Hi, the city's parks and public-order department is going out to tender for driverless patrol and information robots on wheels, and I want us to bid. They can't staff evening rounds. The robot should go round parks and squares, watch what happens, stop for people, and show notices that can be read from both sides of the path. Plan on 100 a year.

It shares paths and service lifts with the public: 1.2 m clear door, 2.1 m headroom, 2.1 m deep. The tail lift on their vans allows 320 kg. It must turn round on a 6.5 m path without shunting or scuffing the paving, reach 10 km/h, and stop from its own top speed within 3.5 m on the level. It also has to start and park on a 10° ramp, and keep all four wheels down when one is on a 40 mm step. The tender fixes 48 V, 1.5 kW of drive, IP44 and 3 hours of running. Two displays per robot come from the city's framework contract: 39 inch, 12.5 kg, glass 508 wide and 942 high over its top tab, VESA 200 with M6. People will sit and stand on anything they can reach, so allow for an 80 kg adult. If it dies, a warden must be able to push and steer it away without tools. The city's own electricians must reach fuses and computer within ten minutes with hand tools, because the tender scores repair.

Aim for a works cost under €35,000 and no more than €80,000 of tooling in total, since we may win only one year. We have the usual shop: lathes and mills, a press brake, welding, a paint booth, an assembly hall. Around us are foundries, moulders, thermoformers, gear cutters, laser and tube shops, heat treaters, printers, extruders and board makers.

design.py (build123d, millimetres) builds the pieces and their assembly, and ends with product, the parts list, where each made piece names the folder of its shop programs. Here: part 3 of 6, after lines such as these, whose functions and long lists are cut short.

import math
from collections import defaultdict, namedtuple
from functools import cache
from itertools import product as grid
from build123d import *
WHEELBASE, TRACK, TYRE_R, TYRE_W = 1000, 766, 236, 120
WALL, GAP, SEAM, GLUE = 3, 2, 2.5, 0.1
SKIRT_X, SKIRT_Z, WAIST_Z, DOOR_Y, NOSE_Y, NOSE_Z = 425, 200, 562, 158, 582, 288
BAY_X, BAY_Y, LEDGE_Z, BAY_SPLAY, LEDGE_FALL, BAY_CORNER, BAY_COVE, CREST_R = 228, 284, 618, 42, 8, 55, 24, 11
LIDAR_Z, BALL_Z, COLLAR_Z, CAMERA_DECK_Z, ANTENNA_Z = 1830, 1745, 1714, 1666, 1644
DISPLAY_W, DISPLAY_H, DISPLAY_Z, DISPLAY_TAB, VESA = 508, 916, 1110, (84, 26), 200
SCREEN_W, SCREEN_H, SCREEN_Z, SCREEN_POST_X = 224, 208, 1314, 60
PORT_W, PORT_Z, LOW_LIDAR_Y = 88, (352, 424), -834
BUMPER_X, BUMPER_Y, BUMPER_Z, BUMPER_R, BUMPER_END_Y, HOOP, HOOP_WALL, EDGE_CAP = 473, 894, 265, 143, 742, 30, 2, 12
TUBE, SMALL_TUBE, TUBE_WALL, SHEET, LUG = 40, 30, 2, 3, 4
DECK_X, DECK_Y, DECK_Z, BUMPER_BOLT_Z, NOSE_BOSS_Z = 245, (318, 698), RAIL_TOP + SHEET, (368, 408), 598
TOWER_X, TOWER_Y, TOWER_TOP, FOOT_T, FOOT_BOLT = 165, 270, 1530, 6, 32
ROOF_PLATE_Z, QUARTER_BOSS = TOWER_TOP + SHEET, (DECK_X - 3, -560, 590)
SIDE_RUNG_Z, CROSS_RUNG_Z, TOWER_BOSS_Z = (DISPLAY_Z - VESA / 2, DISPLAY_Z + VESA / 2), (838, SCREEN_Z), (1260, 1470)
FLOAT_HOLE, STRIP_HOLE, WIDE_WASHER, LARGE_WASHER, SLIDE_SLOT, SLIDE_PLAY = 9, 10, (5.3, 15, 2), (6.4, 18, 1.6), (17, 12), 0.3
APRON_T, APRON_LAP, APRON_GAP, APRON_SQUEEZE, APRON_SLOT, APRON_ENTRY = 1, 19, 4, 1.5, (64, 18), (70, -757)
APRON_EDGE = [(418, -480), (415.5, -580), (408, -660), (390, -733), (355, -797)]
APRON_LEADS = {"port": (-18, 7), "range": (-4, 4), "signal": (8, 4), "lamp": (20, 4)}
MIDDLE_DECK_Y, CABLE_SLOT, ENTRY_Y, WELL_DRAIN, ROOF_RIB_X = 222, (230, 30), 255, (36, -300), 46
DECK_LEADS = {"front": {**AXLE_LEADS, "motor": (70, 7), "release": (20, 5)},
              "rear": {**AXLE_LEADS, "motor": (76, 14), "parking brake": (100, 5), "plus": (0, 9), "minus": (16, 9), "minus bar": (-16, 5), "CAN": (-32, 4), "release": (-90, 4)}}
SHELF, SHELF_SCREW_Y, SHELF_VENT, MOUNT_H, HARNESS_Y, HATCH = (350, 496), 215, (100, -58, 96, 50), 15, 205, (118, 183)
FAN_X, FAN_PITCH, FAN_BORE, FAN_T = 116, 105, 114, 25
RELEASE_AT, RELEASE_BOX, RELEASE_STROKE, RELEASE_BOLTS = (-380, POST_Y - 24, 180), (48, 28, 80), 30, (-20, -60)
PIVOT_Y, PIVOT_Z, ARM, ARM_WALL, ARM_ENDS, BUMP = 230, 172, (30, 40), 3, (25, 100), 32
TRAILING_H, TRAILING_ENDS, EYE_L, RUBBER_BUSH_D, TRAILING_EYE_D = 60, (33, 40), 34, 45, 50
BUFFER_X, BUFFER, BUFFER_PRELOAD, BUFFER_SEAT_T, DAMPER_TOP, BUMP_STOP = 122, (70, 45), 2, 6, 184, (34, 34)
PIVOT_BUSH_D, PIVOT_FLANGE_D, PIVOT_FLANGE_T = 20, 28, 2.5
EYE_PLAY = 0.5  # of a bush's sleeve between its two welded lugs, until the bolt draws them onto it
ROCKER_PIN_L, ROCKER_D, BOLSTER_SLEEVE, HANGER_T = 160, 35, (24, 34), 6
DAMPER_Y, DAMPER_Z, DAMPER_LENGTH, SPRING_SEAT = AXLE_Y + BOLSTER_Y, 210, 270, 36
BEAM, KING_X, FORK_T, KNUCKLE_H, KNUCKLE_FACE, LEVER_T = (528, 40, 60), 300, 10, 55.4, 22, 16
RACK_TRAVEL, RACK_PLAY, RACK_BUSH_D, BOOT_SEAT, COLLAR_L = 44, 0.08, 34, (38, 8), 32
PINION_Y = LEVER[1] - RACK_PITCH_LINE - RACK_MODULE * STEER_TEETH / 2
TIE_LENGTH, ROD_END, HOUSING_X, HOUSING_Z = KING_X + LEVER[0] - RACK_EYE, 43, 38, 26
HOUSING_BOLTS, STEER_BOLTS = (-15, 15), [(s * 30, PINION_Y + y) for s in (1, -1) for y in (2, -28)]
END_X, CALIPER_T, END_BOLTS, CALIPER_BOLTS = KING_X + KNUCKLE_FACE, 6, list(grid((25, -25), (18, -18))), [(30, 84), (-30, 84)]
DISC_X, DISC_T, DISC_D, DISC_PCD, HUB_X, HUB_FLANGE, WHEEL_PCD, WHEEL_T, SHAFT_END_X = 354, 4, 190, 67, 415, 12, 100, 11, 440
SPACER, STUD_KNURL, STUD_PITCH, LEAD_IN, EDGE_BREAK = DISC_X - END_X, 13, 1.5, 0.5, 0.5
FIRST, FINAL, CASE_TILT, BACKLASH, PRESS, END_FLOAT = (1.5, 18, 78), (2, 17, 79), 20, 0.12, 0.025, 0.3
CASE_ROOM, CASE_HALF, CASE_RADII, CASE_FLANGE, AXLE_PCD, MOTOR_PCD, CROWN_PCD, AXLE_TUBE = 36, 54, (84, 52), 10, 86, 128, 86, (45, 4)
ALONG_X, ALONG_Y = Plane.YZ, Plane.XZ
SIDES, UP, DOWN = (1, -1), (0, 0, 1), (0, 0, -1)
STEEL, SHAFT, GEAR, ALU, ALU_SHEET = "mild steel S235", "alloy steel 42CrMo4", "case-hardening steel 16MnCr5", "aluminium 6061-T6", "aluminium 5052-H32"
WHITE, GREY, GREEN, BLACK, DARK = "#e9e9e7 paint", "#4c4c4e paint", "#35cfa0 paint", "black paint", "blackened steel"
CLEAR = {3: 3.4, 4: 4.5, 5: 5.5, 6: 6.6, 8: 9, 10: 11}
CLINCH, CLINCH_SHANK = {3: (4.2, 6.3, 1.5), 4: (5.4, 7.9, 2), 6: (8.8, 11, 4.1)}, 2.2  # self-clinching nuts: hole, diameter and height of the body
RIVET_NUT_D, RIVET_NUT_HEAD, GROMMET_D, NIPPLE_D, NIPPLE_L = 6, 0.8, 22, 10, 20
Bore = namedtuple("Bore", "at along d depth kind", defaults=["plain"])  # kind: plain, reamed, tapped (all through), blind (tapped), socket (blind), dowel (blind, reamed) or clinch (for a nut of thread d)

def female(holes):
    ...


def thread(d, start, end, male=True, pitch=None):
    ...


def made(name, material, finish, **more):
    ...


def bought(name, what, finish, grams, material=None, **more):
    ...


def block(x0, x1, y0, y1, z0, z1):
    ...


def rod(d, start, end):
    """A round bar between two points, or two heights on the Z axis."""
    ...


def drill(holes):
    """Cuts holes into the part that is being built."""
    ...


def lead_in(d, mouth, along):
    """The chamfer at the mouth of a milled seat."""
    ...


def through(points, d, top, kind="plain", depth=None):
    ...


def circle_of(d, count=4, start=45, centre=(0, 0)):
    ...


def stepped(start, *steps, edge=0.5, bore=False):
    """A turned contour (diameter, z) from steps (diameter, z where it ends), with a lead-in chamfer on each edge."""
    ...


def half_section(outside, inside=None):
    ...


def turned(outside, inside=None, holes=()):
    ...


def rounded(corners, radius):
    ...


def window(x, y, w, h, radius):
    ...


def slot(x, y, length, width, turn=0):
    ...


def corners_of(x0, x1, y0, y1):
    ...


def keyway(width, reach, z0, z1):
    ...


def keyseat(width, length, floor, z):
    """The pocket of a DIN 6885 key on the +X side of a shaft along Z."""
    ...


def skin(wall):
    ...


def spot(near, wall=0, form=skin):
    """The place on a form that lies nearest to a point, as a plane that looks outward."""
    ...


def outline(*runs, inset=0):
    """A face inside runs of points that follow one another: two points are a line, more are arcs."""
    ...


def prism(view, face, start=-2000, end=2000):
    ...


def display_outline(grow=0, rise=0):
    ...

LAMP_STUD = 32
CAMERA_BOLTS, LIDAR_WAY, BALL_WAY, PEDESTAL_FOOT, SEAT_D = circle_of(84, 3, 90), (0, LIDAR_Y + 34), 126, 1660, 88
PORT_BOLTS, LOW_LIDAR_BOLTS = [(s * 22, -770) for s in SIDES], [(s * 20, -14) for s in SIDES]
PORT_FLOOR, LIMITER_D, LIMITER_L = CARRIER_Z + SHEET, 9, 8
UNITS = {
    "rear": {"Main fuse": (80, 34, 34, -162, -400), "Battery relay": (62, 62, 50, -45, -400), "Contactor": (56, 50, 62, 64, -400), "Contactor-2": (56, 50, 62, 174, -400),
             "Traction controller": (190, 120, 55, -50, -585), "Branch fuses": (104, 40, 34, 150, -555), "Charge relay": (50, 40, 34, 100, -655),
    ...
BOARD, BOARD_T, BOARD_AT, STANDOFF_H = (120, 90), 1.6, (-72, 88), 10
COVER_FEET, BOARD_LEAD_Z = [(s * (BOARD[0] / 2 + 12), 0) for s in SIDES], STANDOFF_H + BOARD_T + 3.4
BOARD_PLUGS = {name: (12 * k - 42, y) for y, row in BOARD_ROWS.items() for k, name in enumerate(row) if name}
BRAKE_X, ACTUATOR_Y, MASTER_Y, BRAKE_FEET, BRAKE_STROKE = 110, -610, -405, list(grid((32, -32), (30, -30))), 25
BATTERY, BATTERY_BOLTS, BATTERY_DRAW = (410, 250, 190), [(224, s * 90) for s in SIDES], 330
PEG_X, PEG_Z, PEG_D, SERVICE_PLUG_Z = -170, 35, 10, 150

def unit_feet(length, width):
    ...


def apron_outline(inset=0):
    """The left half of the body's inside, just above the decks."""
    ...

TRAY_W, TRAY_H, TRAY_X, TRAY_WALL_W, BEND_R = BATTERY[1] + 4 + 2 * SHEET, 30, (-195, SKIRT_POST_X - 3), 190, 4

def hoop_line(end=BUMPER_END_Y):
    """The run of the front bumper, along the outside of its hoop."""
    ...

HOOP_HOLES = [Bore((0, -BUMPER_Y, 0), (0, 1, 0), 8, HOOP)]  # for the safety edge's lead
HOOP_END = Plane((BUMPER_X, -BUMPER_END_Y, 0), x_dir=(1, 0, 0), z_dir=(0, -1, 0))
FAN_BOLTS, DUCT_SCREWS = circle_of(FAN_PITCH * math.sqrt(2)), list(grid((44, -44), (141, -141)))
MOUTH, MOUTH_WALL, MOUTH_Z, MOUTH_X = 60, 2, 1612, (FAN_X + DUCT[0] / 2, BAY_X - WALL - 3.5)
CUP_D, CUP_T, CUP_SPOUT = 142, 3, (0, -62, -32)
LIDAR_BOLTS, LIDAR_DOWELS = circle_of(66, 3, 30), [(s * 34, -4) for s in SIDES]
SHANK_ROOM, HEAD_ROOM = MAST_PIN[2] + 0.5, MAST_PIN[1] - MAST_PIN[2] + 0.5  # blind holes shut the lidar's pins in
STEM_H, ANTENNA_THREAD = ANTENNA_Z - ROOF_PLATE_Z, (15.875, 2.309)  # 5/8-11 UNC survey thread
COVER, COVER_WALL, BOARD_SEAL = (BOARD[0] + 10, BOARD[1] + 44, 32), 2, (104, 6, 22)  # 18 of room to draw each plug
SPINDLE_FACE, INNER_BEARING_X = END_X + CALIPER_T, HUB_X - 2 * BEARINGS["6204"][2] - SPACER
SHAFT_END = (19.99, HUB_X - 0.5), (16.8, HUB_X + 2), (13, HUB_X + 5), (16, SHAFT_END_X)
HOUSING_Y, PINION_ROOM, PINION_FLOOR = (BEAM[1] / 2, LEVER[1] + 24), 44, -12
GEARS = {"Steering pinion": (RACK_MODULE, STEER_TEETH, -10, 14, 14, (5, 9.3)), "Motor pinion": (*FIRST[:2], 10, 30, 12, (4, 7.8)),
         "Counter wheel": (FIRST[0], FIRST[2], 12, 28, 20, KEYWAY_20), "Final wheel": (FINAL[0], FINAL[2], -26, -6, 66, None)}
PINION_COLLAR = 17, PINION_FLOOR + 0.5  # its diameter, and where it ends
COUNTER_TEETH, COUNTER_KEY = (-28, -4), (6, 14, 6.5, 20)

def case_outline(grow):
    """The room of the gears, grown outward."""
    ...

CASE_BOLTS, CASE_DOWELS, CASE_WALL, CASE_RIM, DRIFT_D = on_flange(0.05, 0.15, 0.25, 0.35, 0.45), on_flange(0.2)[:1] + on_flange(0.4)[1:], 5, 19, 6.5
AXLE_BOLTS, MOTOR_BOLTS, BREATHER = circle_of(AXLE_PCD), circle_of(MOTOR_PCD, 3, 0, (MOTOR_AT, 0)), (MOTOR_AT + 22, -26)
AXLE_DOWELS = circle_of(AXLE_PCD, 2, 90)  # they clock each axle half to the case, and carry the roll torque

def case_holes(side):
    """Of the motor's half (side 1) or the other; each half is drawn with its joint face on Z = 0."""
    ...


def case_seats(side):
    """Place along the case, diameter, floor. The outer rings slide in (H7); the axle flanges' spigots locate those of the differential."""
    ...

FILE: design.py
def case_half(side):
    with BuildPart() as part:
        extrude(case_outline(CASE_RIM), CASE_FLANGE, dir=UP)
        extrude(case_outline(CASE_RIM if side > 0 else CASE_WALL), CASE_HALF, dir=UP)
        chamfer([edge for face in part.faces().filter_by(Plane.XY) for edge in face.outer_wire().edges()], EDGE_BREAK)
        extrude(case_outline(0), CASE_ROOM, dir=UP, mode=Mode.SUBTRACT)
        drill(case_holes(side) + [Bore((x, 0, 0), UP, d, floor) for x, d, floor in case_seats(side)])
        add([lead_in(d, (x, 0, CASE_ROOM), UP) for x, d, _ in case_seats(side)[:2]], mode=Mode.SUBTRACT)
        if side > 0:  # to drive the dowels out
            drill(through(CASE_DOWELS, DRIFT_D, CASE_HALF, depth=CASE_HALF - CASE_FLANGE))
    return part.part


@made("Gear case", ALU, BLACK)
def make_gear_case():
    return case_half(1)


@made("Gear cover", ALU, BLACK)
def make_gear_cover():
    return case_half(-1)


# Each axle half is welded in a jig that clocks the flange to the arm; its faces, spigot, seats, dowel holes and threads are then cut in line
FLANGE_X, HOUSING_END_X, SOCKET, SOCKET_D = CASE_HALF + 12, END_X - 26, 14, 56
SPIGOT_D, SPIGOT_X, SEAL_SEAT, HOUSING_D, HOUSING_SEAT = 54.95, CASE_ROOM + 13 + END_FLOAT / 2, (35, CASE_HALF + 8), 80, (47 - PRESS, END_X - 14)
AXLE_FLANGE = (stepped(SPIGOT_X, (SPIGOT_D, CASE_HALF), (110, FLANGE_X), (SOCKET_D, FLANGE_X + SOCKET)),
               stepped(SPIGOT_X, (47, CASE_HALF - 3), SEAL_SEAT, (28, FLANGE_X), (AXLE_TUBE[0] + 0.2, FLANGE_X + SOCKET), bore=True))
AXLE_FLANGE_HOLES, FLANGE_DOWEL_HOLES = through(AXLE_BOLTS, CLEAR[8], FLANGE_X, depth=12), through(AXLE_DOWELS, 8, FLANGE_X, "reamed", 12)
BEARING_HOUSING = (stepped(HOUSING_END_X - SOCKET, (SOCKET_D, HOUSING_END_X), (HOUSING_D, END_X)),
                   stepped(HOUSING_END_X - SOCKET, (AXLE_TUBE[0] + 0.2, HOUSING_END_X), (38, HOUSING_SEAT[1]), (HOUSING_SEAT[0], END_X), bore=True))
BEARING_HOUSING_HOLES = through(END_BOLTS, 8, END_X, "blind", 16)
AXLE_TUBE_ENDS = FLANGE_X, HOUSING_END_X


@made("Axle flange", STEEL, BLACK)
def make_axle_flange():
    return turned(*AXLE_FLANGE, AXLE_FLANGE_HOLES + FLANGE_DOWEL_HOLES)


@made("Axle tube", STEEL, BLACK)
def make_axle_tube():
    return turned(*([(d, z) for z in AXLE_TUBE_ENDS] for d in (AXLE_TUBE[0], AXLE_TUBE[0] - 2 * AXLE_TUBE[1])))


@made("Bearing housing", STEEL, BLACK)
def make_bearing_housing():
    return turned(*BEARING_HOUSING, BEARING_HOUSING_HOLES)

# The seal's land is hardened and plunge ground; it is larger than the driven end, and a cone of 15 degrees leads onto it
SEAL_D, SEAL_W, SEAL_CONE, SEAL_LAND = 22, 7, 4, (54, 70)
HALF_SHAFT = stepped(10, (19.95, SEAL_LAND[0] - SEAL_CONE), (SEAL_D, SEAL_LAND[1]), (25, END_X - 14), *SHAFT_END)
HALF_SHAFT[3:5] = [(SEAL_D, SEAL_LAND[0])]
DRIVE_FLATS, HUB_KEY = (13.9, 34), (6, 40, 6.5, 385)


@made("Half shaft", SHAFT, DARK)
def make_half_shaft():
    with BuildPart() as part:
        revolve(half_section(HALF_SHAFT), Axis.Z)
        add([keyseat(*HUB_KEY), *(prism(ALONG_X, window(s * (DRIVE_FLATS[0] / 2 + 10), 0, 20, 2 * DRIVE_FLATS[1] + 10, 5), -15, 15) for s in SIDES)], mode=Mode.SUBTRACT)
    return part.part


HUB_SPACER = stepped(0, (27, SPACER)), stepped(0, (20.2, SPACER), bore=True)


@made("Hub spacer", "steel C45", DARK)
def make_hub_spacer():
    return turned(*HUB_SPACER)


# ======== Bought units: running gear

def shaped(solids, less=(), holes=()):
    """The outside of a bought part."""
    with BuildPart() as part:
        add(solids)
        if less:
            add(less, mode=Mode.SUBTRACT)
        if holes:
            drill(holes)
    return part.part


def sleeve(bore, d, start, end):
    return rod(d, start, end) - rod(bore, start, end)


RIM_R, RIM_LIP, RIM_W = 152.4, 166, 96


WHEEL = "alloy wheel 12 x 3.75, 4 x 100 with 60 degree seats, five twin spokes, with tubeless tyre 120/70-12 fitted"


def nut_cone(small, large):
    """The 60 degree seat of a wheel nut, 20 across at Z = 0."""
    low, high = ((d - 20) / 2 / math.tan(math.radians(30)) for d in (small, large))
    return Solid.make_cone(small / 2, large / 2, high - low, Plane((0, 0, low)))


@bought("Wheel stud", "press-in wheel stud M12 x 1.5 x 35, knurled, grade 10.9", "zinc steel", 40, "bolt steel 23MnB4",
        threads=[thread(12, (0, 0, -HUB_FLANGE), (0, 0, -35), pitch=STUD_PITCH)])
def make_wheel_stud():
    return turned(stepped(-35, (12, 1 - HUB_FLANGE), (STUD_KNURL, 0), (18, 4)))


@bought("Wheel nut M12", "closed wheel nut M12 x 1.5, 60 degree cone seat, 19 across flats", "chrome", 42, "bolt steel 23MnB4",
        threads=[thread(12, (0, 0, -4), (0, 0, 16), False, STUD_PITCH)])
def make_wheel_nut():
    return shaped([nut_cone(14.5, 21), hexagon(19, 0.8, 13), rod(18, 0, 15), Solid.make_sphere(9, Plane((0, 0, 15)), 0)], [rod(12, -6, 16)])


@bought("Tyre", WHEEL, "black rubber", 2900, "rubber NR")
def make_tyre():
    half = [(RIM_R, RIM_W / 2), (RIM_LIP + 1, RIM_W / 2), (RIM_LIP + 8, TYRE_W / 2), (TYRE_R, TYRE_W / 2)]
    with BuildPart() as part:
        with BuildSketch(ALONG_Y) as section:
            Polygon(*[(r, -z) for r, z in half], *half[::-1], align=None)
            fillet(section.vertices().group_by(Axis.X)[-1], 34)
            add(rounded(corners_of(RIM_R - 30, TYRE_R - 13, 8 - RIM_W / 2, RIM_W / 2 - 8), 20), mode=Mode.SUBTRACT)
            with Locations(*((TYRE_R, z) for z in (-33, -11, 11, 33))):
                Rectangle(11, 5, mode=Mode.SUBTRACT)
        revolve(axis=Axis.Z)
    return part.part


@bought("Wheel", WHEEL, "aluminium", 2700, "aluminium A356", inside=BLACK)
def make_wheel():  # about the middle of its rim
    seat, lip, face = HUB_X - TRACK / 2, RIM_W / 2, RIM_W / 2 + 7
    with BuildPart() as part:
        with BuildSketch(Plane.XY.offset(face - 16)):
            Circle(RIM_R - 2)
            with PolarLocations(0, 5):
                add(rounded([(40, 0), (108, -52), (175, -50), (175, 50), (108, 52)], 13), mode=Mode.SUBTRACT)
            with PolarLocations(0, 5, 36):
                add(rounded([(72, -5), (120, -11), (175, -38), (175, 38), (120, 11), (72, 5)], 4), mode=Mode.SUBTRACT)
        extrude(amount=16)
        revolve(half_section([(2 * RIM_LIP, -lip - 5), (2 * RIM_LIP, -lip), (2 * RIM_R, -lip), (2 * RIM_R, lip), (2 * RIM_LIP, lip), (2 * RIM_LIP, face)],
                             [(2 * RIM_R - 8, -lip - 5), (2 * RIM_R - 8, face - 3), (2 * RIM_R + 6, face)]), Axis.Z)
        add([rod(130, seat, seat + WHEEL_T), rod(72, seat, face)])
        drill(through([(0, 0)], 58, face) + through([(0, 0)], 60, face - 10.95, depth=4))
        drill(through(circle_of(WHEEL_PCD), 14, face) + through(circle_of(WHEEL_PCD), 27, face, depth=face - seat - WHEEL_T))
        add([nut_cone(13, 21).translate((x, y, seat + WHEEL_T)) for x, y in circle_of(WHEEL_PCD)], mode=Mode.SUBTRACT)
    return part.part


@bought("Hub cap", "wheel centre cap 58 mm with eight claws", "chrome", 25, "ABS")
def make_hub_cap():
    cap = turned([(57, -14), (59, -11.5), (59, -11), (58, -11), (58, 0), (66, 0), (66, 5), (58, 12), (40, 15)], [(55, -14), (55, 8), (0, 12), (0, 15)])
    return shaped([cap], [block(-35, 35, -6, 6, -14, 0).rotate(Axis.Z, 45 * k) for k in range(4)])


@bought("Caliper", "hydraulic two-piston brake caliper for a 190 x 4 disc", BLACK, 620, ALU,
        threads=female(CALIPER_HOLES := [Bore((x, y, SPINDLE_FACE), UP, 8, 16, "blind") for x, y in CALIPER_BOLTS]))
def make_caliper():
    body = prism(Plane.XY, window(0, 94, 80, 48, 12), SPINDLE_FACE, DISC_X + 24)
    return shaped([body, rod(38, (0, 90, DISC_X), (0, 90, DISC_X + 32)), rod(12, (0, 108, SPINDLE_FACE - 8), (0, 108, SPINDLE_FACE))],
                  [rod(DISC_D + 6, DISC_X - 0.3, DISC_X + DISC_T + 0.3)], CALIPER_HOLES)


DAMPER = "coil-over damper, 270 between eyes at ride height, 64 stroke, spring 9 N/mm and 238 long when free, rubber-bushed eyes, cellular PU bump stop"


def eye(width, z):
    return sleeve(10.1, 16, (-width / 2, 0, z), (width / 2, 0, z)) + sleeve(16, 28, (-11, 0, z), (11, 0, z))


@bought("Damper body", DAMPER, BLACK, 480, STEEL)
def make_damper_body():
    return shaped([eye(ARM[0] - EYE_PLAY, 0), rod(18, 10, 30), rod(56, SPRING_SEAT - 5, SPRING_SEAT), rod(32, 24, DAMPER_TOP)], [rod(26, 95 - BUMP, 105 + BUMP), rod(10.1, 130, DAMPER_TOP)])


@bought("Damper rod", DAMPER, "chrome", 210, STEEL)
def make_damper_rod():
    seat = DAMPER_LENGTH - SPRING_SEAT
    return shaped([eye(TUBE - EYE_PLAY, DAMPER_LENGTH), rod(18, seat, DAMPER_LENGTH - 10), rod(56, seat, seat + 5), rod(10, 100, seat), rod(25.9, 95, 105)])


@bought("Damper spring", DAMPER, "white paint", 310, "spring steel")
def make_damper_spring():  # 360 N at ride height and 70 N at full droop; its coils are drawn as a tube
    return shaped([sleeve(40, 52, 0, DAMPER_LENGTH - 2 * SPRING_SEAT)])


@bought("Bump stop", DAMPER, "yellow foam", 14, "foam")
def make_bump_stop():  # meets the damper's body half way through the bump stroke, and gives 2 kN at its end
    seat = DAMPER_LENGTH - SPRING_SEAT
    return shaped([sleeve(10, BUMP_STOP[0], seat - BUMP_STOP[1], seat)])


@bought("Roll buffer", "rubber buffer 70 x 45, M10 female, 55 Shore A, 450 N/mm", "black rubber", 270, "rubber NR", threads=[thread(10, (0, 0, 0), (0, 0, 12), False)])
def make_roll_buffer():  # drawn at its free height; the beam squeezes it
    return shaped([turned(stepped(0, BUFFER, edge=1))], [rod(10, 0, 12)])


@bought("Trailing bush", "voided rubber suspension bush 10 x 45 x 39.5 between steel sleeves, 350 N/mm across its voids", "black rubber", 120, "rubber NR")
def make_trailing_bush():  # pressed in with its voids above and below the bolt; rubber and sleeves are drawn as one
    voids = sleeve(26, 38, -EYE_L, EYE_L) & block(-11, 11, -30, 30, -EYE_L, EYE_L)
    return shaped([sleeve(10.1, 18, (EYE_PLAY - TUBE) / 2, (TUBE - EYE_PLAY) / 2), sleeve(18, RUBBER_BUSH_D, -EYE_L / 2, EYE_L / 2)], voids.solids())


@bought("Pivot bush", "flanged suspension pivot bush 10 x 20 x 39.5, flange 28 x 2.5, nylon on a steel inner sleeve", "black plastic", 40, "PA6")
def make_pivot_bush():  # the bolt clamps the sleeve and the nylon turns on it; both are drawn as one
    flange = sleeve(10.1, PIVOT_FLANGE_D, EYE_L / 2, EYE_L / 2 + PIVOT_FLANGE_T)  # outboard on each arm: the two locate the swing frame between the outer lugs
    return shaped([sleeve(10.1, PIVOT_BUSH_D, (EYE_PLAY - TUBE) / 2, (TUBE - EYE_PLAY) / 2), flange])


KINGPIN_L = BEAM[2] + 2 * FORK_T


def shoulder_screw(length):
    return shaped([rod(24, 0, 11), rod(15.97, -length, 0), rod(12, -length - 18, 0)], [hexagon(8, 5, 11)])


@bought("Kingpin", "shoulder screw ISO 7379, 16 x 80, M12, hardened and ground", DARK, 180, SHAFT, threads=[thread(12, (0, 0, -KINGPIN_L), (0, 0, -KINGPIN_L - 18))])
def make_kingpin():
    return shoulder_screw(KINGPIN_L)


@bought("Rocker pin", "shoulder screw ISO 7379, 16 x 160, M12, hardened and ground", DARK, 305, SHAFT, threads=[thread(12, (0, 0, -ROCKER_PIN_L), (0, 0, -ROCKER_PIN_L - 18))])
def make_rocker_pin():
    return shoulder_screw(ROCKER_PIN_L)


@bought("Kingpin bush", "flanged sintered bronze bush 16 x 20 x 20", "bronze", 22, "sintered bronze")
def make_kingpin_bush():
    return shaped([rod(20, -18, 0), rod(28, 0, 2)], [rod(16.03, -18, 2)])


@bought("Collar pin", "spring pin ISO 8752 6 x 28", "steel", 4, "spring steel")
def make_collar_pin():
    return turned(stepped(-14, (6, 14)), [(3.6, -14), (3.6, 14)])


BOOT_L, BOOT_FOLDS = BOOT_SEAT[1] + RACK_TRAVEL + COLLAR_L, 7


@bought("Rack boot", "bellows gaiter of rubber-coated fabric, 38 mm cuffs with two ear clips, 36 to 135 long", "black rubber", 55, "rubber CR")
def make_rack_boot():  # packed with grease; it is drawn as one piece with its clips
    seat, cuff = BOOT_SEAT
    folds = lambda root: [(root + 18 * (k % 2), cuff + k * (BOOT_L - 2 * cuff) / (2 * BOOT_FOLDS)) for k in range(2 * BOOT_FOLDS + 1)]
    clip = lambda z: [(seat + 4, z + 1), (seat + 5.2, z + 1), (seat + 5.2, z + cuff - 1), (seat + 4, z + cuff - 1)]
    return turned([(seat + 4, 0), *clip(0), *folds(seat + 4), *clip(BOOT_L - cuff), (seat + 4, BOOT_L)], [(seat, 0), *folds(seat), (seat, BOOT_L)])


ROD_END_NAME = "rod end SI10T/K, M10 female, booted"


def ball(d, height):
    return Solid.make_sphere(d / 2) & block(-d, d, -d, d, -height / 2, height / 2)


@bought("Rod end", ROD_END_NAME, "zinc steel", 62, STEEL, threads=[thread(10, (ROD_END, 0, 0), (ROD_END - 21, 0, 0), False)])
def make_rod_end():
    return shaped([rod(28, -5.25, 5.25), rod(15, (13, 0, 0), (ROD_END, 0, 0))], [Solid.make_sphere(9.55), rod(10, (ROD_END - 21, 0, 0), (ROD_END, 0, 0))])


@bought("Rod end ball", ROD_END_NAME, "steel", 14, "bearing steel 100Cr6")
def make_rod_end_ball():
    return shaped([ball(19, 14)], [rod(10.05, -8, 8)])


STEER_MOTOR = "steering servo gear motor 48 V 400 W, reversible worm gearbox 20:1, absolute encoder, spring-applied holding brake with a hand release for a Bowden cable, sealed"
STEER_RELEASE = 135, 30, HOUSING_Z + 98  # the mouth of its cable's socket
STEER_MOTOR_HOLES = [Bore((x, y - PINION_Y, HOUSING_Z), UP, 6, 15, "blind") for x, y in STEER_BOLTS]


@bought("Steering motor", STEER_MOTOR, "aluminium", 3000, ALU, threads=female(STEER_MOTOR_HOLES))
def make_steering_motor():
    worm = Plane((0, 30, HOUSING_Z + 48), x_dir=(0, 1, 0), z_dir=(1, 0, 0))
    return shaped([prism(Plane.XY, window(0, 8, 82, 98, 10), HOUSING_Z, HOUSING_Z + 80), prism(worm, window(0, 0, 60, 60, 8), 40, 150), rod(46, HOUSING_Z, HOUSING_Z + 98),
                   rod(12, (*STEER_RELEASE[:2], worm.origin.Z), STEER_RELEASE)],
                  [rod(20.1, HOUSING_Z, HOUSING_Z + 50)], STEER_MOTOR_HOLES)


@bought("Steering shaft", STEER_MOTOR, "steel", 190, SHAFT)
def make_steering_shaft():  # with its key; both seats are sliding fits, so that nothing is pressed through the gearbox's bearings
    return shaped([turned(stepped(PINION_FLOOR - 8, (11.98, PINION_COLLAR[1]), (13.98, 14), (20, HOUSING_Z + 49.9))), keyway(4.98, 9, -8, 12)])


MOTOR = "brushless traction motor 48 V 1.5 kW 3000 rpm with encoder and spring-applied 24 V parking brake of 8 N m with a hand release for a Bowden cable, sealed"
MOTOR_FLANGE, MOTOR_L = 11, 200
MOTOR_RELEASE = 0, -80, CASE_HALF + MOTOR_L - 25  # the mouth of its cable's socket
MOTOR_HOLES = through(circle_of(MOTOR_PCD, 3, -CASE_TILT), CLEAR[6], CASE_HALF + MOTOR_FLANGE, depth=MOTOR_FLANGE)


@bought("Drive motor", MOTOR, "aluminium", 6200, ALU)
def make_drive_motor():
    with BuildPart() as part:
        revolve(half_section(stepped(CASE_HALF - 4, (49.95, CASE_HALF), (142, CASE_HALF + MOTOR_FLANGE), (106, CASE_HALF + 140), (116, CASE_HALF + 152), (104, CASE_HALF + MOTOR_L), edge=1)), Axis.Z)
        with BuildSketch(Plane.XY.offset(CASE_HALF + 20)):
            with PolarLocations(53.5, 24):
                Rectangle(8, 4)
        extrude(amount=120)
        add(block(-30, 30, -84, -50, CASE_HALF + 10, CASE_HALF + 70))
        add(rod(12, (0, -45, MOTOR_RELEASE[2]), MOTOR_RELEASE))
        drill([*MOTOR_HOLES, Bore((0, 0, CASE_HALF - 4), UP, 17.1, 150), Bore((0, 0, CASE_HALF + 30), UP, 57, 100)])
    return part.part


PINION_END, PINION_WASHER = GEARS["Motor pinion"][2], (4.3, 16, 1.5)
ROTOR_END = PINION_END + 0.5
ROTOR_HOLES = [Bore((0, 0, ROTOR_END), UP, 4, 10, "blind")]  # centre thread DIN 332 D M4


@bought("Drive rotor", MOTOR, "steel", 1800, SHAFT, threads=female(ROTOR_HOLES))
def make_drive_rotor():  # with its key; the pinion slides on, and an end screw with threadlocker clamps it to the shoulder
    return shaped([rod(17, 30, CASE_HALF + 145.9), rod(56, CASE_HALF + 38, CASE_HALF + 122), rod(11.98, ROTOR_END, 30), keyway(3.98, 7.5, 12, 28)], holes=ROTOR_HOLES)


@bought("Pinion washer", "wide washer 4.3 x 16 x 1.5", "zinc steel", 2, "steel C45")
def make_pinion_washer():
    return shaped([sleeve(*PINION_WASHER[:2], 0, PINION_WASHER[2])])


DIFFERENTIAL = "bevel differential gearbox, 30 mm journals, 250 N m"
CAGE_HOLES = [Bore((x, y, -6), UP, 8, 12, "tapped") for x, y in circle_of(CROWN_PCD, 6)]


@bought("Differential cage", DIFFERENTIAL, "cast iron", 1300, "ductile iron", threads=female(CAGE_HOLES))
def make_differential_cage():
    end = CASE_ROOM + 13
    return shaped([rod(30, -end, end), rod(37, -CASE_ROOM, CASE_ROOM), rod(65.96, -34, 34), rod(104, -6, 6)], [rod(20.3, -end, end), rod(40.1, 7.95, 32.05), rod(40.1, -32.05, -7.95)], CAGE_HOLES)


@bought("Side gear", DIFFERENTIAL, "steel", 180, GEAR)
def make_side_gear():
    return shaped([rod(40, 8, 32)], [rod(20, 8, 32) & block(-15, 15, -7, 7, 0, 40)])


@bought("Shaft seal", "radial shaft seal 22 x 35 x 7", "black rubber", 8, "rubber NBR")
def make_shaft_seal():
    return turned([(SEAL_SEAT[0], 0), (SEAL_SEAT[0], SEAL_W)], [(SEAL_D + 4, 0), (SEAL_D, 2), (SEAL_D, 3), (SEAL_D + 4, SEAL_W)])


@bought("Breather", "gearbox breather plug M10", "brass", 14, "brass C360", threads=[thread(10, (0, 0, 0), (0, 0, -10))])
def make_breather():
    return shaped([rod(10, -10, 0), hexagon(14, 0, 6), rod(13, 6, 15)], [rod(4, -10, 10)])


@bought("Hub key", "parallel key DIN 6885 A 6 x 6 x 40", "steel", 11, "steel C45")
def make_hub_key():
    return shaped([keyseat(*HUB_KEY)])


@bought("Wheel key", "parallel key DIN 6885 A 6 x 6 x 14", "steel", 4, "steel C45")
def make_wheel_key():
    return shaped([keyseat(*COUNTER_KEY)])


ACTUATOR, BRAKE_AXIS = "electric cylinder 24 V 120 W, ball screw, 1 kN, 25 mm stroke, with potentiometer, holding brake, hand release for a Bowden cable and CAN driver with a stop input that brakes when it goes dead", 30


def brake_body(length, d):
    return [block(-41, 41, -40, 40, 0, 6), block(-15, 15, -40, 40, 0, BRAKE_AXIS), rod(d, (0, -length / 2, BRAKE_AXIS), (0, length / 2, BRAKE_AXIS))]


@bought("Brake actuator", ACTUATOR, "aluminium", 1300, ALU)
def make_brake_actuator():
    return shaped([*brake_body(140, 42), block(-22, 22, -74, -48, 8, 94), rod(40, (0, -50, 73), (0, 35, 73))], [rod(16.1, (0, -10, BRAKE_AXIS), (0, 70, BRAKE_AXIS))], through(BRAKE_FEET, CLEAR[6], 6))


CLEVIS_Y, MASTER_BORE = 86, 22
CLEVIS_HOLE = Bore((10, CLEVIS_Y, BRAKE_AXIS), (-1, 0, 0), 8.1, 20)


def on_brake_axis(d, start, end):
    return rod(d, (0, start, BRAKE_AXIS), (0, end, BRAKE_AXIS))


@bought("Brake rod", ACTUATOR, "chrome", 200, STEEL)
def make_brake_rod():
    return shaped([on_brake_axis(16, -10, CLEVIS_Y - 12), block(-5, 5, CLEVIS_Y - 12, CLEVIS_Y + 9, BRAKE_AXIS - 8, BRAKE_AXIS + 8)], holes=[CLEVIS_HOLE])


MASTER = "tandem brake master cylinder, 22 mm bore, with reservoir, 7 bar limiter for the rear circuit and captive ball-ended push rod with clevis"


@bought("Master cylinder", MASTER, "aluminium", 560, ALU)
def make_master_cylinder():
    return shaped([*brake_body(120, 34), rod(16, (0, 10, 42), (0, 10, 60)), rod(44, (0, 10, 58), (0, 10, 100))],
                  [on_brake_axis(MASTER_BORE + 0.06, -60, BRAKE_STROKE - 15)], through(BRAKE_FEET, CLEAR[6], 6))


@bought("Master piston", MASTER, "steel", 100, STEEL)
def make_master_piston():
    return shaped([on_brake_axis(MASTER_BORE, -59, -15)], [on_brake_axis(11, -59, -35), Solid.make_sphere(6.5, Plane((0, -35, BRAKE_AXIS)))])


@bought("Push rod", MASTER, "zinc steel", 80, STEEL)
def make_push_rod():  # swivels 3 degrees in the piston, which takes up 4 mm between the two units; about the actuator's origin
    tip = MASTER_Y - ACTUATOR_Y - 35
    return shaped([block(-10, 10, CLEVIS_Y - 10, CLEVIS_Y + 22, BRAKE_AXIS - 8, BRAKE_AXIS + 8), on_brake_axis(8, CLEVIS_Y + 20, tip), Solid.make_sphere(6.5, Plane((0, tip, BRAKE_AXIS)))],
                  [block(-5.5, 5.5, CLEVIS_Y - 10, CLEVIS_Y + 12, 0, 2 * BRAKE_AXIS)], [CLEVIS_HOLE])


# It lifts the holding brakes of drive motor, steering motor and brake actuator, whose screw the master cylinder's spring then drives back
RELEASE = "sealed pull handle with push-button ratchet and key lock, 30 mm stroke, for three Bowden cables, with a two-channel switch 24 V"
RELEASE_HOLES = [Bore((-RELEASE_BOX[0] / 2, 0, z), (1, 0, 0), 6, 9, "tapped") for z in RELEASE_BOLTS]


def release_slider(play=0, stroke=0):
    return [block(-12 - play, 12 + play, -8 - play, 8 + play, -66, stroke - 46), rod(10 + 2 * play, -46, 30)]


@bought("Release housing", RELEASE, "black paint", 190, ALU, threads=female(RELEASE_HOLES))
def make_release_housing():
    width, height, length = RELEASE_BOX
    return shaped([prism(Plane.XY, window(0, 0, width, height, 3), -length, 0)], release_slider(0.05, RELEASE_STROKE), RELEASE_HOLES)


@bought("Release handle", RELEASE, "#c0281e plastic", 70, STEEL)
def make_release_handle():
    return shaped([*release_slider(), rod(16, (-32, 0, 34), (32, 0, 34))])


@bought("Safety edge", "pressure-sensitive safety edge 36 x 26, EPDM, 8k2, 24 V", "#2c2c2e rubber", 750, "rubber EPDM")
def make_safety_edge():  # its moulded end caps reach past the hoop
    with BuildPart() as part:
        with BuildSketch(HOOP_END.offset(-EDGE_CAP)) as section:
            Rectangle(26, 36, align=(Align.MIN, Align.CENTER))
            fillet(section.vertices().group_by(Axis.X)[-1], 15)
        sweep(path=hoop_line(BUMPER_END_Y - EDGE_CAP))
    return part.part


@bought("Hoop grommet", "rubber grommet, bore 4.4, for an 8 mm hole in a 2 mm wall", "black rubber", 0.5, "rubber EPDM")
def make_hoop_grommet():
    return shaped([rod(HOOP_HOLES[0].d, -HOOP_WALL, 0), *(rod(11, z, z + 1.5) for z in (-HOOP_WALL - 1.5, 0))], [rod(4.4, -5, 5)])


def tube_plug(size, wall):
    inside = size - 2 * wall
    return shaped([prism(Plane.XY, window(0, 0, size, size, 1.5 * wall), 0, 2), prism(Plane.XY, window(0, 0, inside, inside, 2), -12, 0)], [rod(inside - 4, -12, 0)])


@bought("Hoop plug", "ribbed end plug for square tube 30 x 30 x 2", "black plastic", 5, "LDPE")
def make_hoop_plug():
    return tube_plug(HOOP, HOOP_WALL)


@bought("Post plug", "ribbed end plug for square tube 40 x 40 x 2", "black plastic", 8, "LDPE")
def make_post_plug():  # shuts the top of an end post, which reaches from the road into the electrics bay
    return tube_plug(TUBE, TUBE_WALL)


# ======== Bought units: electrics and sensors

@bought("Battery", "sealed LiFePO4 battery pack 48 V 40 Ah with BMS protection and thermistor, 120 A peak", "#27313d paint", 21000, STEEL)
def make_battery():  # its foot is at the socket's end only: put in the wrong way round, it stops 35 short and covers the screws' holes
    length, width, height = BATTERY
    with BuildPart() as part:
        extrude(window(0, 0, length, width, 12), height)
        chamfer(part.edges().group_by(Axis.Z)[0], BEND_R + 1)
        add([block(length / 2 - 10, length / 2 + 35, -105, 105, 0, 3), rod(PEG_D, (PEG_X, -TRAY_W / 2 - 3, PEG_Z), (PEG_X, TRAY_W / 2 + 3, PEG_Z)),
             prism(ALONG_X, window(0, SERVICE_PLUG_Z, 70, 40, 4), length / 2, length / 2 + 20),
             *(block(s * 150, s * 165, -55, 55, height, height + 32) - block(-200, 200, -45, 45, height, height + 24) for s in SIDES)])
        add(prism(ALONG_X, plug_nose(), length / 2, length / 2 + 20), mode=Mode.SUBTRACT)
        drill(through(BATTERY_BOLTS, CLEAR[6], 3))
    return part.part


def plug_nose():
    return rounded([(x, SERVICE_PLUG_Z + z) for x, z in ((-24, -13), (24, -13), (29, 13), (-29, 13))], 3)


@bought("Service plug", "keyed battery plug 58 V 120 A, touch-proof, with auxiliary CAN contacts and a 120 ohm terminator across them", "#c0281e plastic", 180, "PC V0")
def make_service_plug():
    face = BATTERY[0] / 2 + 20
    return shaped([prism(ALONG_X, plug_nose(), face - 18, face), prism(ALONG_X, window(0, SERVICE_PLUG_Z, 70, 40, 4), face, face + 40)])


@bought("Knob screw", "star knob screw M6 x 12", "black plastic", 14, STEEL, threads=[thread(6, (0, 0, 0), (0, 0, -12))])
def make_knob_screw():
    return shaped([turned(stepped(-12, (6, 0), (13, 12), (30, 22)))], holes=through(circle_of(34, 6), 9, 22, depth=10))


def unit(name, fins=False):
    length, width, height = next(deck[name][:3] for deck in UNITS.values() if name in deck)
    with BuildPart() as part:
        extrude(window(0, 0, length, width, 4), height)
        extrude(window(0, 0, length + 26, width - 8, 3), 3)
        add(block(8 - length / 2, length / 2 - 8, -width / 2 - 5, width / 2 + 5, 6, 17))
        if fins:
            with Locations((0, 0, height)), GridLocations(12, 0, int(length / 12) - 1, 1):
                Box(7, width, 16, mode=Mode.SUBTRACT)
        drill(through(unit_feet(length, width), CLEAR[4], 3))
    return part.part


@bought("Traction controller", "brushless motor controller 48 V, 40 A rated, 100 A peak, CAN, with precharge input, safe torque off, safe direction and creep speed, and brake output", "aluminium", 1700, ALU)
def make_traction_controller():
    return unit("Traction controller", fins=True)


@bought("Contactor", "DC contactor 48 V 150 A, 24 V coil with suppressor, mirror contact", "black plastic", 420, "PBT-GF30 V0")
def make_contactor():
    return unit("Contactor")


@bought("Main fuse", "fuse holder with cover and fuse 58 V 100 A", "#c0281e plastic", 120, "PBT-GF30 V0")
def make_main_fuse():
    return unit("Main fuse")


@bought("Branch fuses", "five-way fuse holder 58 V with cover and minus bar, fuses 2 A, 5 A, 20 A, 20 A and 30 A", "black plastic", 160, "PBT-GF30 V0")
def make_branch_fuses():
    return unit("Branch fuses")


@bought("Steering driver", "servo driver 48 V, 10 A rated, 30 A peak, CAN, with two-channel safe torque off and brake output", "black paint", 450, ALU)
def make_steering_driver():
    return unit("Steering driver", fins=True)


@bought("Converter 24 V", "DC-DC converter 48 V to 24 V 20 A", "aluminium", 600, ALU)
def make_converter_24_v():
    return unit("Converter 24 V", fins=True)


@bought("Converter 12 V", "DC-DC converter 48 V to 12 V 15 A", "aluminium", 520, ALU)
def make_converter_12_v():
    return unit("Converter 12 V", fins=True)


@bought("Fuse block", "blade fuse block, two rails of six and twelve ways, 32 V 30 A", "black plastic", 220, "PBT-GF30 V0")
def make_fuse_block():
    return unit("Fuse block")


@bought("Safety relay", "programmable two-channel safety relay 24 V 3 W with 8k2 edge, mute, interlock, reset and feedback inputs, instant, delayed and direction contacts", "#e8c41c plastic", 260, "PC V0")
def make_safety_relay():
    return unit("Safety relay")


@bought("Computer", "fanless industrial computer 24 V 60 W with CAN and three video outputs", "#3a3d42 paint", 3200, ALU)
def make_computer():
    return unit("Computer", fins=True)


@bought("Ethernet switch", "eight-port Ethernet switch 12 V 5 W", "#27405f paint", 320, ALU)
def make_ethernet_switch():
    return unit("Ethernet switch")


@bought("Navigation receiver", "dual-antenna RTK receiver with inertial unit 12 V 4 W", "#b03a2e paint", 300, ALU)
def make_navigation_receiver():
    return unit("Navigation receiver")


@bought("Router", "5G router with built-in antennas 12 V 8 W", "black paint", 350, ALU)
def make_router():
    return unit("Router")


@bought("Amplifier", "audio amplifier 12 V 2 x 15 W", "aluminium", 300, ALU)
def make_amplifier():
    return unit("Amplifier", fins=True)


@bought("Remote receiver", "remote control receiver 2.4 GHz 12 V 1 W with stop channel", "black plastic", 40, "ABS")
def make_remote_receiver():
    return unit("Remote receiver")


@bought("Charge relay", "sealed charge relay 58 V 40 A, 12 V coil fed by the charger's pilot pins", "black plastic", 90, "PBT-GF30 V0")
def make_charge_relay():
    return unit("Charge relay")


@bought("Precharge relay", "sealed relay 58 V 10 A, 24 V coil with suppressor, forcibly guided feedback contact", "black plastic", 70, "PBT-GF30 V0")
def make_precharge_relay():
    return unit("Precharge relay")


@bought("Sensor controller", "sealed twelve-channel ultrasonic controller 12 V 2 W, one socket a sensor, CAN", "black plastic", 180, "PBT-GF30 V0")
def make_sensor_controller():
    return unit("Sensor controller")


@bought("Brake buffer", "capacitor buffer 24 V 10 A 500 J, off after 3 s, with a contact that opens when its supply fails", "black plastic", 300, "PBT-GF30 V0")
def make_brake_buffer():  # feeds the brake actuator for one full stop
    return unit("Brake buffer")


@bought("Battery relay", "sealed battery relay 48 V 150 A, 48 V coil with suppressor", "black plastic", 300, "PBT-GF30 V0")
def make_battery_relay():
    return unit("Battery relay")


DISPLAY_BACK = TOWER_X + SMALL_TUBE / 2
DISPLAY_HOLES = [Bore((DISPLAY_BACK, s * VESA / 2, z), (1, 0, 0), 6, 12, "blind") for s in SIDES for z in SIDE_RUNG_Z]  # VESA 200


@bought("Side display", "outdoor LCD display 39 inch, 2000 cd/m2, 24 V 90 W, bonded glass", "#10141f plastic", 12500, ALU, threads=female(DISPLAY_HOLES))
def make_side_display():
    border = prism(ALONG_X, window(0, DISPLAY_Z, 478, 856, 2), BAY_X + 1.6, BAY_X + 3)
    return shaped([prism(ALONG_X, window(0, DISPLAY_Z, DISPLAY_W - 8, DISPLAY_H - 8, 10), DISPLAY_BACK + 5, BAY_X - 8),
                   prism(ALONG_X, window(0, DISPLAY_Z, VESA + 40, VESA + 40, 10), DISPLAY_BACK, BAY_X - 8), prism(ALONG_X, display_outline(), BAY_X - 8, BAY_X + 2)], [border], DISPLAY_HOLES)


SCREEN_BACK = -TOWER_Y - SMALL_TUBE / 2
SCREEN_HOLES = [Bore((s * SCREEN_POST_X, SCREEN_BACK, SCREEN_Z), (0, -1, 0), 6, 12, "blind") for s in SIDES]


@bought("Front screen", "LED matrix screen 12 V 20 W with curved front glass", "#14161c plastic", 1500, "PC", threads=female(SCREEN_HOLES))
def make_front_screen():
    middle, edge = (spot((x, -390, SCREEN_Z)).offset(1).origin for x in (0, SCREEN_W / 2 + 6))
    glass = lambda sunk: prism(Plane.XY, outline([(-edge.X, edge.Y + sunk), (0, middle.Y + sunk), (edge.X, edge.Y + sunk)], [(edge.X, edge.Y + sunk), (edge.X, -340)],
                                                 [(edge.X, -340), (-edge.X, -340)], [(-edge.X, -340), (-edge.X, edge.Y + sunk)]))
    return shaped([glass(0) & prism(ALONG_Y, window(0, SCREEN_Z, SCREEN_W, SCREEN_H, 12)), *(rod(20, h.at, (h.at[0], -345, SCREEN_Z)) for h in SCREEN_HOLES)],
                  [prism(ALONG_Y, window(0, SCREEN_Z, 188, 168, 2), 360, 420) - glass(0.6)], SCREEN_HOLES)


ROOF_LIDAR, LOW_LIDAR = "32-line lidar 12 V 12 W, sealed, with its own motor", "2D lidar 12 V 3 W, sealed, with its own motor"
ROOF_LIDAR_HOLES = [Bore((x, y, 0), UP, 5, 13, "blind") for x, y in LIDAR_BOLTS] + [Bore((x, y, 0), UP, 4.03, HEAD_ROOM) for x, y in LIDAR_DOWELS]


@bought("Roof lidar base", ROOF_LIDAR, "aluminium", 450, ALU, threads=female(ROOF_LIDAR_HOLES))
def make_roof_lidar_base():
    return shaped([rod(100, 0, 22), rod(12, 22, 70), turned(stepped(70, (100, 75), edge=2))], holes=ROOF_LIDAR_HOLES)


@bought("Roof lidar window", ROOF_LIDAR, "#0d1a38 plastic", 60, "PC")
def make_roof_lidar_window():
    return shaped([sleeve(94, 99, 22, 70)])


@bought("Roof lidar rotor", ROOF_LIDAR, "black plastic", 450, ALU)
def make_roof_lidar_rotor():
    return shaped([sleeve(12.1, 86, 22.2, 69.8)], [block(-50, 50, -50, -32, 28, 64)])


LOW_LIDAR_HOLES = [Bore((x, y, 0), UP, 3, 8, "blind") for x, y in LOW_LIDAR_BOLTS]


@bought("Nose lidar", LOW_LIDAR, "#1b1b1e plastic", 170, "PC", threads=female(LOW_LIDAR_HOLES))
def make_nose_lidar():
    return turned([(72, 0), (72, 28), (66, 30), (8, 30), (8, 52), (72, 52), (72, 58), (70, 59)], holes=LOW_LIDAR_HOLES)


@bought("Nose lidar window", LOW_LIDAR, "#0d0d14 plastic", 12, "PC")
def make_nose_lidar_window():
    return turned([(66, 30), (70, 52)], [(62, 30), (66, 52)])


@bought("Nose lidar rotor", LOW_LIDAR, "black plastic", 30, "PC")
def make_nose_lidar_rotor():
    return shaped([sleeve(8.1, 52, 30.2, 51.8)], [block(-30, 30, -30, -18, 34, 48)])


BALL_CAMERA, BALL_R, BALL_UP = "pan-tilt ball camera IP66, 12 V 12 W, two stepper motors", 59, BALL_Z - CAMERA_DECK_Z
CAMERA_HOLES = [Bore((x, y, 0), UP, 4, 10, "blind") for x, y in CAMERA_BOLTS]


@bought("Camera base", BALL_CAMERA, "#232325 paint", 450, ALU, threads=female(CAMERA_HOLES))
def make_camera_base():
    return shaped([rod(2 * BALL_R, 0, 15)], [rod(30.1, 3, 15)], CAMERA_HOLES)


@bought("Camera yoke", BALL_CAMERA, "#232325 paint", 300, ALU)
def make_camera_yoke():  # about the middle of the ball
    return shaped([Solid.make_sphere(BALL_R, angle1=0), rod(2 * BALL_R, 15.2 - BALL_UP, 0), rod(30, 3.1 - BALL_UP, 0)],
                  [rod(2 * BALL_R + 3, (-31.5, 0, 0), (31.5, 0, 0)), block(-31.5, 31.5, -70, 70, -40, 70), rod(12.1, (-45, 0, 0), (45, 0, 0)), *(rod(52, (s * 52, 0, 0), (s * 70, 0, 0)) for s in SIDES),
                   *(rod(6, (s * 42, 0, z), (s * 70, 0, z)) for s, z in grid(SIDES, (36, -34)))])


@bought("Camera ball", BALL_CAMERA, "#2b2b2d paint", 350, ALU)
def make_camera_ball():
    return shaped([ball(2 * BALL_R, 62).rotate(Axis.Y, 90), rod(12, (-44.9, 0, 0), (44.9, 0, 0))], [rod(26, (0, -55, 0), (0, -70, 0))])

@bought("Antenna", "multi-band GNSS survey antenna 5 V 0.2 W, with its lead through the mount and an SMA plug", "#dfe6e0 plastic", 380, "ASA", threads=[thread(ANTENNA_THREAD[0], (0, 0, 0), (0, 0, 16), False, ANTENNA_THREAD[1])])
def make_antenna():
    with BuildPart() as part:
        with BuildSketch(ALONG_Y):
            with BuildLine():
                dome = ThreePointArc((66, 43), (36, 56), (0, 60))
                Polyline(dome @ 1, (0, 16), (ANTENNA_THREAD[0] / 2, 16), (ANTENNA_THREAD[0] / 2, 0), (19, 0), (33, 24), (60, 28), (68, 36), (68, 39), (66, 39), dome @ 0)
            make_face()
        revolve(axis=Axis.Z)
    return part.part


@bought("Fixed camera", "sealed wide-angle camera 12 V 2 W, 18 mm barrel", "black plastic", 30, "PC")
def make_fixed_camera():
    return turned([(18, -30), (18, 0), (21, 0), (21, 1.5), (14, 3), (10, 2)])


@bought("Ultrasonic sensor", "ultrasonic parking sensor 12 V 0.3 W, 22 mm", "#c9ccd0 plastic", 20, "ABS")
def make_ultrasonic_sensor():
    return turned([(22, -32), (22, 0), (27, 0), (25, 2), (16, 2), (16, 1), (14, 1), (14, 2)])


@bought("Range sensor", "ultrasonic ground range sensor 12 V 0.5 W in a square bezel", "#9b9da0 plastic", 60, "ABS")
def make_range_sensor():
    return shaped([prism(Plane.XY, window(0, 0, 58, 48, 7), 0, 3), rod(24, -22, 0), rod(40, 0, 11)], [sleeve(30, 36, 6, 11)])


def oval_lamp(length, width, height, flutes, rows=0):
    field = length - 0.9 * width, 0.6 * width
    with BuildPart() as part:
        extrude(window(0, 0, length, width, width * 0.45), height)
        fillet(part.faces().sort_by(Axis.Z)[-1].edges(), height * 0.4)
        with Locations((0, 0, height)), GridLocations(field[0] / (flutes - 1), 0, flutes, 1):
            Box(1.2, field[1], 1.2, mode=Mode.SUBTRACT)
        if rows:
            with Locations((0, 0, height)), GridLocations(0, field[1] / rows, 1, rows):
                Box(field[0] + 20, 1.2, 1.2, mode=Mode.SUBTRACT)
    return part.part


LAMP_LENS, SIGNAL_LENS = (110, 60), (66, 21)
LAMP_THREADS = [thread(5, (s * LAMP_STUD, 0, 0), (s * LAMP_STUD, 0, -14)) for s in SIDES]


@bought("Headlamp", "oval LED headlamp 12 V 8 W on two M5 studs", "#dcdfe2 plastic", 130, "PC", threads=LAMP_THREADS)
def make_headlamp():
    return shaped([oval_lamp(*LAMP_LENS, 16, 9, 3), rod(12, -10, 0), *(rod(5, t["from"], t["to"]) for t in LAMP_THREADS)])


@bought("Lamp bezel", "rubber bezel of the oval lamp, self-adhesive", "black rubber", 5, "rubber EPDM")
def make_lamp_bezel():
    length, width = LAMP_LENS
    return shaped([prism(Plane.XY, window(0, 0, length + 5, width + 5, width * 0.45 + 2.5) - window(0, 0, length, width, width * 0.45), 0, 7)])


@bought("Tail lamp", "oval LED tail lamp 12 V 3 W on two M5 studs", "#b3161a plastic", 130, "PC", threads=LAMP_THREADS)
def make_tail_lamp():
    return make_headlamp()


@bought("Signal lamp", "smoked LED turn signal 12 V 1 W, self-adhesive", "#77706c plastic", 20, "PC")
def make_signal_lamp():
    return oval_lamp(*SIGNAL_LENS, 8, 9)


@bought("Signal bezel", "rubber bezel of the turn signal, self-adhesive", "black rubber", 4, "rubber EPDM")
def make_signal_bezel():
    length, width = SIGNAL_LENS
    return shaped([prism(Plane.XY, window(0, 0, length + 8, width + 10, 10), 0, 6)], [prism(Plane.XY, window(0, 0, length, width, width * 0.45))])


@bought("Plate seal", "number plate seal, self-adhesive", "chrome", 5, "ABS")
def make_plate_seal():
    return turned([(27, 0), (27, 5), (24, 7), (19, 7), (17, 4)])


@bought("Charge socket", "charging socket 58 V 20 A with flap and a two-channel interlock switch that the plug opens, foot mounted", "black plastic", 190, "PA6")
def make_charge_socket():
    return shaped([prism(ALONG_Y, window(0, sum(PORT_Z) / 2, PORT_W - 3, PORT_Z[1] - PORT_Z[0] - 3, 6), 786, 840), rod(54, (0, -846, 388), (0, -830, 388)),
                   block(-35, 35, -800, -760, PORT_FLOOR, PORT_FLOOR + 8)], holes=through(PORT_BOLTS, LIMITER_D + 0.3, PORT_FLOOR + 8, depth=8))


STOP = "emergency stop button 22 mm, two NC contacts, 24 V 3 A"


@bought("Stop button", STOP, "#d01c14 plastic", 55, "PA6", threads=[thread(22, (0, 0, 0), (0, 0, -16), pitch=1)])
def make_stop_button():
    return turned([(22, -38), (22, 0), (30, 0), (30, 8), (20, 8), (20, 16), (40, 16), (40, 24), (28, 30)])


@bought("Key switch", "key switch 22 mm, 60 V 2 A", "chrome", 60, "PA6", threads=[thread(22, (0, 0, 0), (0, 0, -16), pitch=1)])
def make_key_switch():
    return shaped([turned([(22, -38), (22, 0), (30, 0), (30, 6), (26, 10)])], [block(-1, 1, -5, 5, -8, 10)])


@bought("Back-off button", "hold-to-run push button 22 mm, two NO contacts, 24 V 3 A", "#1f55d0 plastic", 40, "PA6", threads=[thread(22, (0, 0, 0), (0, 0, -16), pitch=1)])
def make_back_off_button():
    return turned([(22, -38), (22, 0), (30, 0), (30, 8), (24, 8), (24, 6), (22, 6), (22, 7)])


@bought("Ring nut", "ring nut M22 x 1", "black plastic", 4, "PA6", threads=[thread(22, (0, 0, 0), (0, 0, 7), False, 1)])
def make_ring_nut():
    return shaped([sleeve(22, 29, 0, 7)])


@bought("Fan", "axial fan 120 x 25, 12 V 5 W, 60 Pa, with finger guards", "black plastic", 160, "PBT-GF30")
def make_fan():
    blades = [block(15, 59, -9, 9, 11, 13).rotate(Axis((0, 0, 12), (1, 0, 0)), 35).rotate(Axis.Z, 72 * k) for k in range(5)]
    guards = [block(x - 1, x + 1, -58, 58, z, z + 2.5) for x in range(-48, 49, 8) for z in (0, 22.5)]
    return shaped([prism(Plane.XY, window(0, 0, 120, 120, 6), 0, FAN_T) - rod(FAN_BORE, 0, FAN_T), rod(42, 2, 23), *blades, *guards], holes=through(FAN_BOLTS, CLEAR[4], FAN_T))


@bought("Speaker", "waterproof speaker 66 mm, 4 ohm 15 W", "black plastic", 180, "ABS")
def make_speaker():
    return turned([(66, 0), (66, 4), (40, 20), (40, 32)], [(56, 0), (20, 12), (0, 12), (0, 32)])


@bought("Air filter", "foam filter pad 150 x 88 x 10, self-adhesive rim", "black foam", 4, "foam")
def make_air_filter():  # covers all the louvres of one end of a bay; about its middle plane
    return shaped([prism(Plane.XY, rounded([(-47, -50), (103, -50), (103, -38), (50, 38), (-47, 38)], 4), -5, 5)])


@bought("Speaker filter", "foam filter pad 150 x 88 x 10 with a 64 mm hole, self-adhesive rim", "black foam", 3, "foam")
def make_speaker_filter():  # stretched over a speaker, it covers the louvres round it
    return shaped([make_air_filter()], [rod(64, -5, 5)])


@bought("Duct gasket", "EPDM foam sealing tape 8 x 5, self-adhesive, cut to a frame", "black foam", 1, "foam")
def make_duct_gasket():
    return shaped([prism(Plane.XY, window(0, 0, MOUTH + 10, MOUTH + 10, 8) - window(0, 0, MOUTH - 6, MOUTH - 6, 1), 0, 5)])


def board_seal(side):
    """It is closed round the leads and snapped into the cover's notch, and stays on them when the cover is lifted.
    Its holes grip them; drawn clear of them"""
    length, width, height = BOARD_SEAL
    ways = [rod(5.4 if name == "supply" else 4.4, (x, -width, BOARD_LEAD_Z), (x, width, BOARD_LEAD_Z)) for name, (x, y) in BOARD_PLUGS.items() if y * side > 0]
    lips = [block(-length / 2 - 2, length / 2 + 2, s * COVER_WALL / 2, s * width / 2, 0, height + 2) for s in SIDES]
    return shaped([block(-length / 2, length / 2, -width / 2, width / 2, 0, height), *lips], ways)


@bought("Front board entry", "split cable entry grommet 104 x 22, grooved, six leads", "black rubber", 15, "rubber EPDM")
def make_front_board_entry():
    return board_seal(-1)


@bought("Rear board entry", "split cable entry grommet 104 x 22, grooved, seven leads", "black rubber", 15, "rubber EPDM")
def make_rear_board_entry():
    return board_seal(1)


@bought("Shelf mount", "rubber vibration mount 15 x 15, M4 male and female", "black rubber", 8, "rubber NR",
        threads=[thread(4, (0, 0, 0), (0, 0, -10)), thread(4, (0, 0, MOUNT_H), (0, 0, MOUNT_H - 7), False)])
def make_shelf_mount():
    return shaped([rod(15, 0, MOUNT_H), rod(4, -10, 0)], [rod(4, MOUNT_H - 7, MOUNT_H)])


@bought("Board pillar", "hexagon pillar M3 x 10, male and female", "brass", 2, "brass C360",
        threads=[thread(3, (0, 0, 0), (0, 0, -5)), thread(3, (0, 0, STANDOFF_H), (0, 0, STANDOFF_H - 6), False)])
def make_board_pillar():
    return shaped([hexagon(5.5, 0, STANDOFF_H), rod(3, -5, 0)], [rod(3, STANDOFF_H - 6, STANDOFF_H)])


PILLAR_H = (CAMERA_DECK_Z - CUP_T - ROOF_PLATE_Z) / 2


@bought("Camera pillar", "hexagon pillar M4 x 65, male and female", "zinc steel", 26, STEEL,
        threads=[thread(4, (0, 0, 0), (0, 0, -9)), thread(4, (0, 0, PILLAR_H), (0, 0, PILLAR_H - 10), False)])
def make_camera_pillar():
    return shaped([hexagon(8, 0, PILLAR_H), rod(4, -9, 0)], [rod(4, PILLAR_H - 10, PILLAR_H)])


def clinch_nut(d):
    hole, body, height = CLINCH[d]
    return shaped([rod(body, 0, height), rod(hole, -CLINCH_SHANK, 0)], [rod(d, -CLINCH_SHANK, height)])


def clinch_thread(d):
    return [thread(d, (0, 0, -CLINCH_SHANK), (0, 0, CLINCH[d][2]), False)]


@bought("Clinch nut M3", "self-clinching nut M3, knurled, shank 2.2", "steel", 0.4, "steel C45", threads=clinch_thread(3))
def make_clinch_nut_m3():
    return clinch_nut(3)


@bought("Clinch nut M4", "self-clinching nut M4, knurled, shank 2.2", "steel", 0.8, "steel C45", threads=clinch_thread(4))
def make_clinch_nut_m4():
    return clinch_nut(4)


@bought("Clinch nut M6", "self-clinching nut M6, knurled, shank 2.2", "steel", 2.8, "steel C45", threads=clinch_thread(6))
def make_clinch_nut_m6():
    return clinch_nut(6)


@bought("Rivet nut", "blind rivet nut M4, knurled, flat head", "zinc steel", 1.4, STEEL, threads=[thread(4, (0, 0, -3), (0, 0, -9), False)])
def make_rivet_nut():
    return turned([(RIVET_NUT_D, -9), (RIVET_NUT_D, 0), (9, 0), (9, RIVET_NUT_HEAD)], [(4, -9), (4, -3), (4.8, -3), (4.8, RIVET_NUT_HEAD)])


@bought("Limiter sleeve", "compression limiter sleeve 6.6 x 9 x 8", "zinc steel", 2, STEEL)
def make_limiter_sleeve():
    return shaped([sleeve(CLEAR[6], LIMITER_D, 0, LIMITER_L)])


@bought("Slide sleeve", "spacer sleeve 6.6 x 9 x 4.3", "zinc steel", 1, STEEL)
def make_slide_sleeve():
    return shaped([sleeve(CLEAR[6], LIMITER_D, -LUG - SLIDE_PLAY, 0)])


@bought("Grommet", "open rubber grommet, bore 15, for a 22 mm hole in a 3 mm panel", "black rubber", 2, "rubber EPDM")
def make_grommet():
    return shaped([rod(GROMMET_D, 0, SHEET), *(rod(GROMMET_D + 4, z, z + 2) for z in (-2, SHEET))], [rod(15, -2, SHEET + 2)])


def slot_grommet(openings, size=CABLE_SLOT, sheet=SHEET):
    """Fills a cable slot, with a lip on each side of the sheet."""
    lip = slot(0, 0, size[0] + 4, size[1] + 4)
    return shaped([prism(Plane.XY, slot(0, 0, *size), 0, sheet), *(prism(Plane.XY, lip, z, z + 2) for z in (-2, sheet))], openings)


@bought("Slot grommet", "oblong rubber grommet for a 230 x 30 slot in a 3 mm panel", "black rubber", 16, "rubber EPDM")
def make_slot_grommet():
    return slot_grommet([prism(Plane.XY, slot(0, 0, *(size - 6 for size in CABLE_SLOT)))])


def cable_entry(end):  # its holes stretch round the leads and grip them; drawn clear of them
    return slot_grommet([rod(d + 0.4, (x, 0, -5), (x, 0, 10)) for x, d in DECK_LEADS[end].values()])


@bought("Front cable entry", "split cable entry grommet 230 x 30 with strain relief, six leads", "black rubber", 55, "rubber EPDM")
def make_front_cable_entry():
    return cable_entry("front")


@bought("Rear cable entry", "split cable entry grommet 230 x 30 with strain relief, eleven leads", "black rubber", 52, "rubber EPDM")
def make_rear_cable_entry():
    return cable_entry("rear")


@bought("Apron entry", "split cable entry grommet 64 x 18 for a 1 mm panel, four leads", "black rubber", 8, "rubber EPDM")
def make_apron_entry():  # its holes stretch round the leads and grip them; drawn clear of them
    return slot_grommet([rod(d + 0.4, (x, 0, -5), (x, 0, 10)) for x, d in APRON_LEADS.values()], APRON_SLOT, APRON_T)


@bought("Apron seal", "EPDM foam edge profile, U section 12 x 7, self-adhesive", "black foam", 30, "foam")
def make_apron_seal():  # on the apron's outer edge; the shells squeeze it
    wall, under, top = WALL - APRON_SQUEEZE, DECK_Z - 5, DECK_Z + 2 * APRON_T - 0.2
    end = APRON_GAP + APRON_SQUEEZE - APRON_EDGE[-1][1]
    return shaped([skin(wall) & block(0.5, SKIRT_X, -end, end, under, top)], [prism(Plane.XY, apron_outline(6)), prism(Plane.XY, apron_outline(), DECK_Z, DECK_Z + APRON_T)])


@bought("Drain nipple", "flanged drain nipple for a 6 mm push-in tube", "black plastic", 1, "ABS")
def make_drain_nipple():
    return shaped([rod(16, 0, 1), rod(NIPPLE_D - 0.2, -NIPPLE_L, 0)], [rod(5, -NIPPLE_L, 1)])
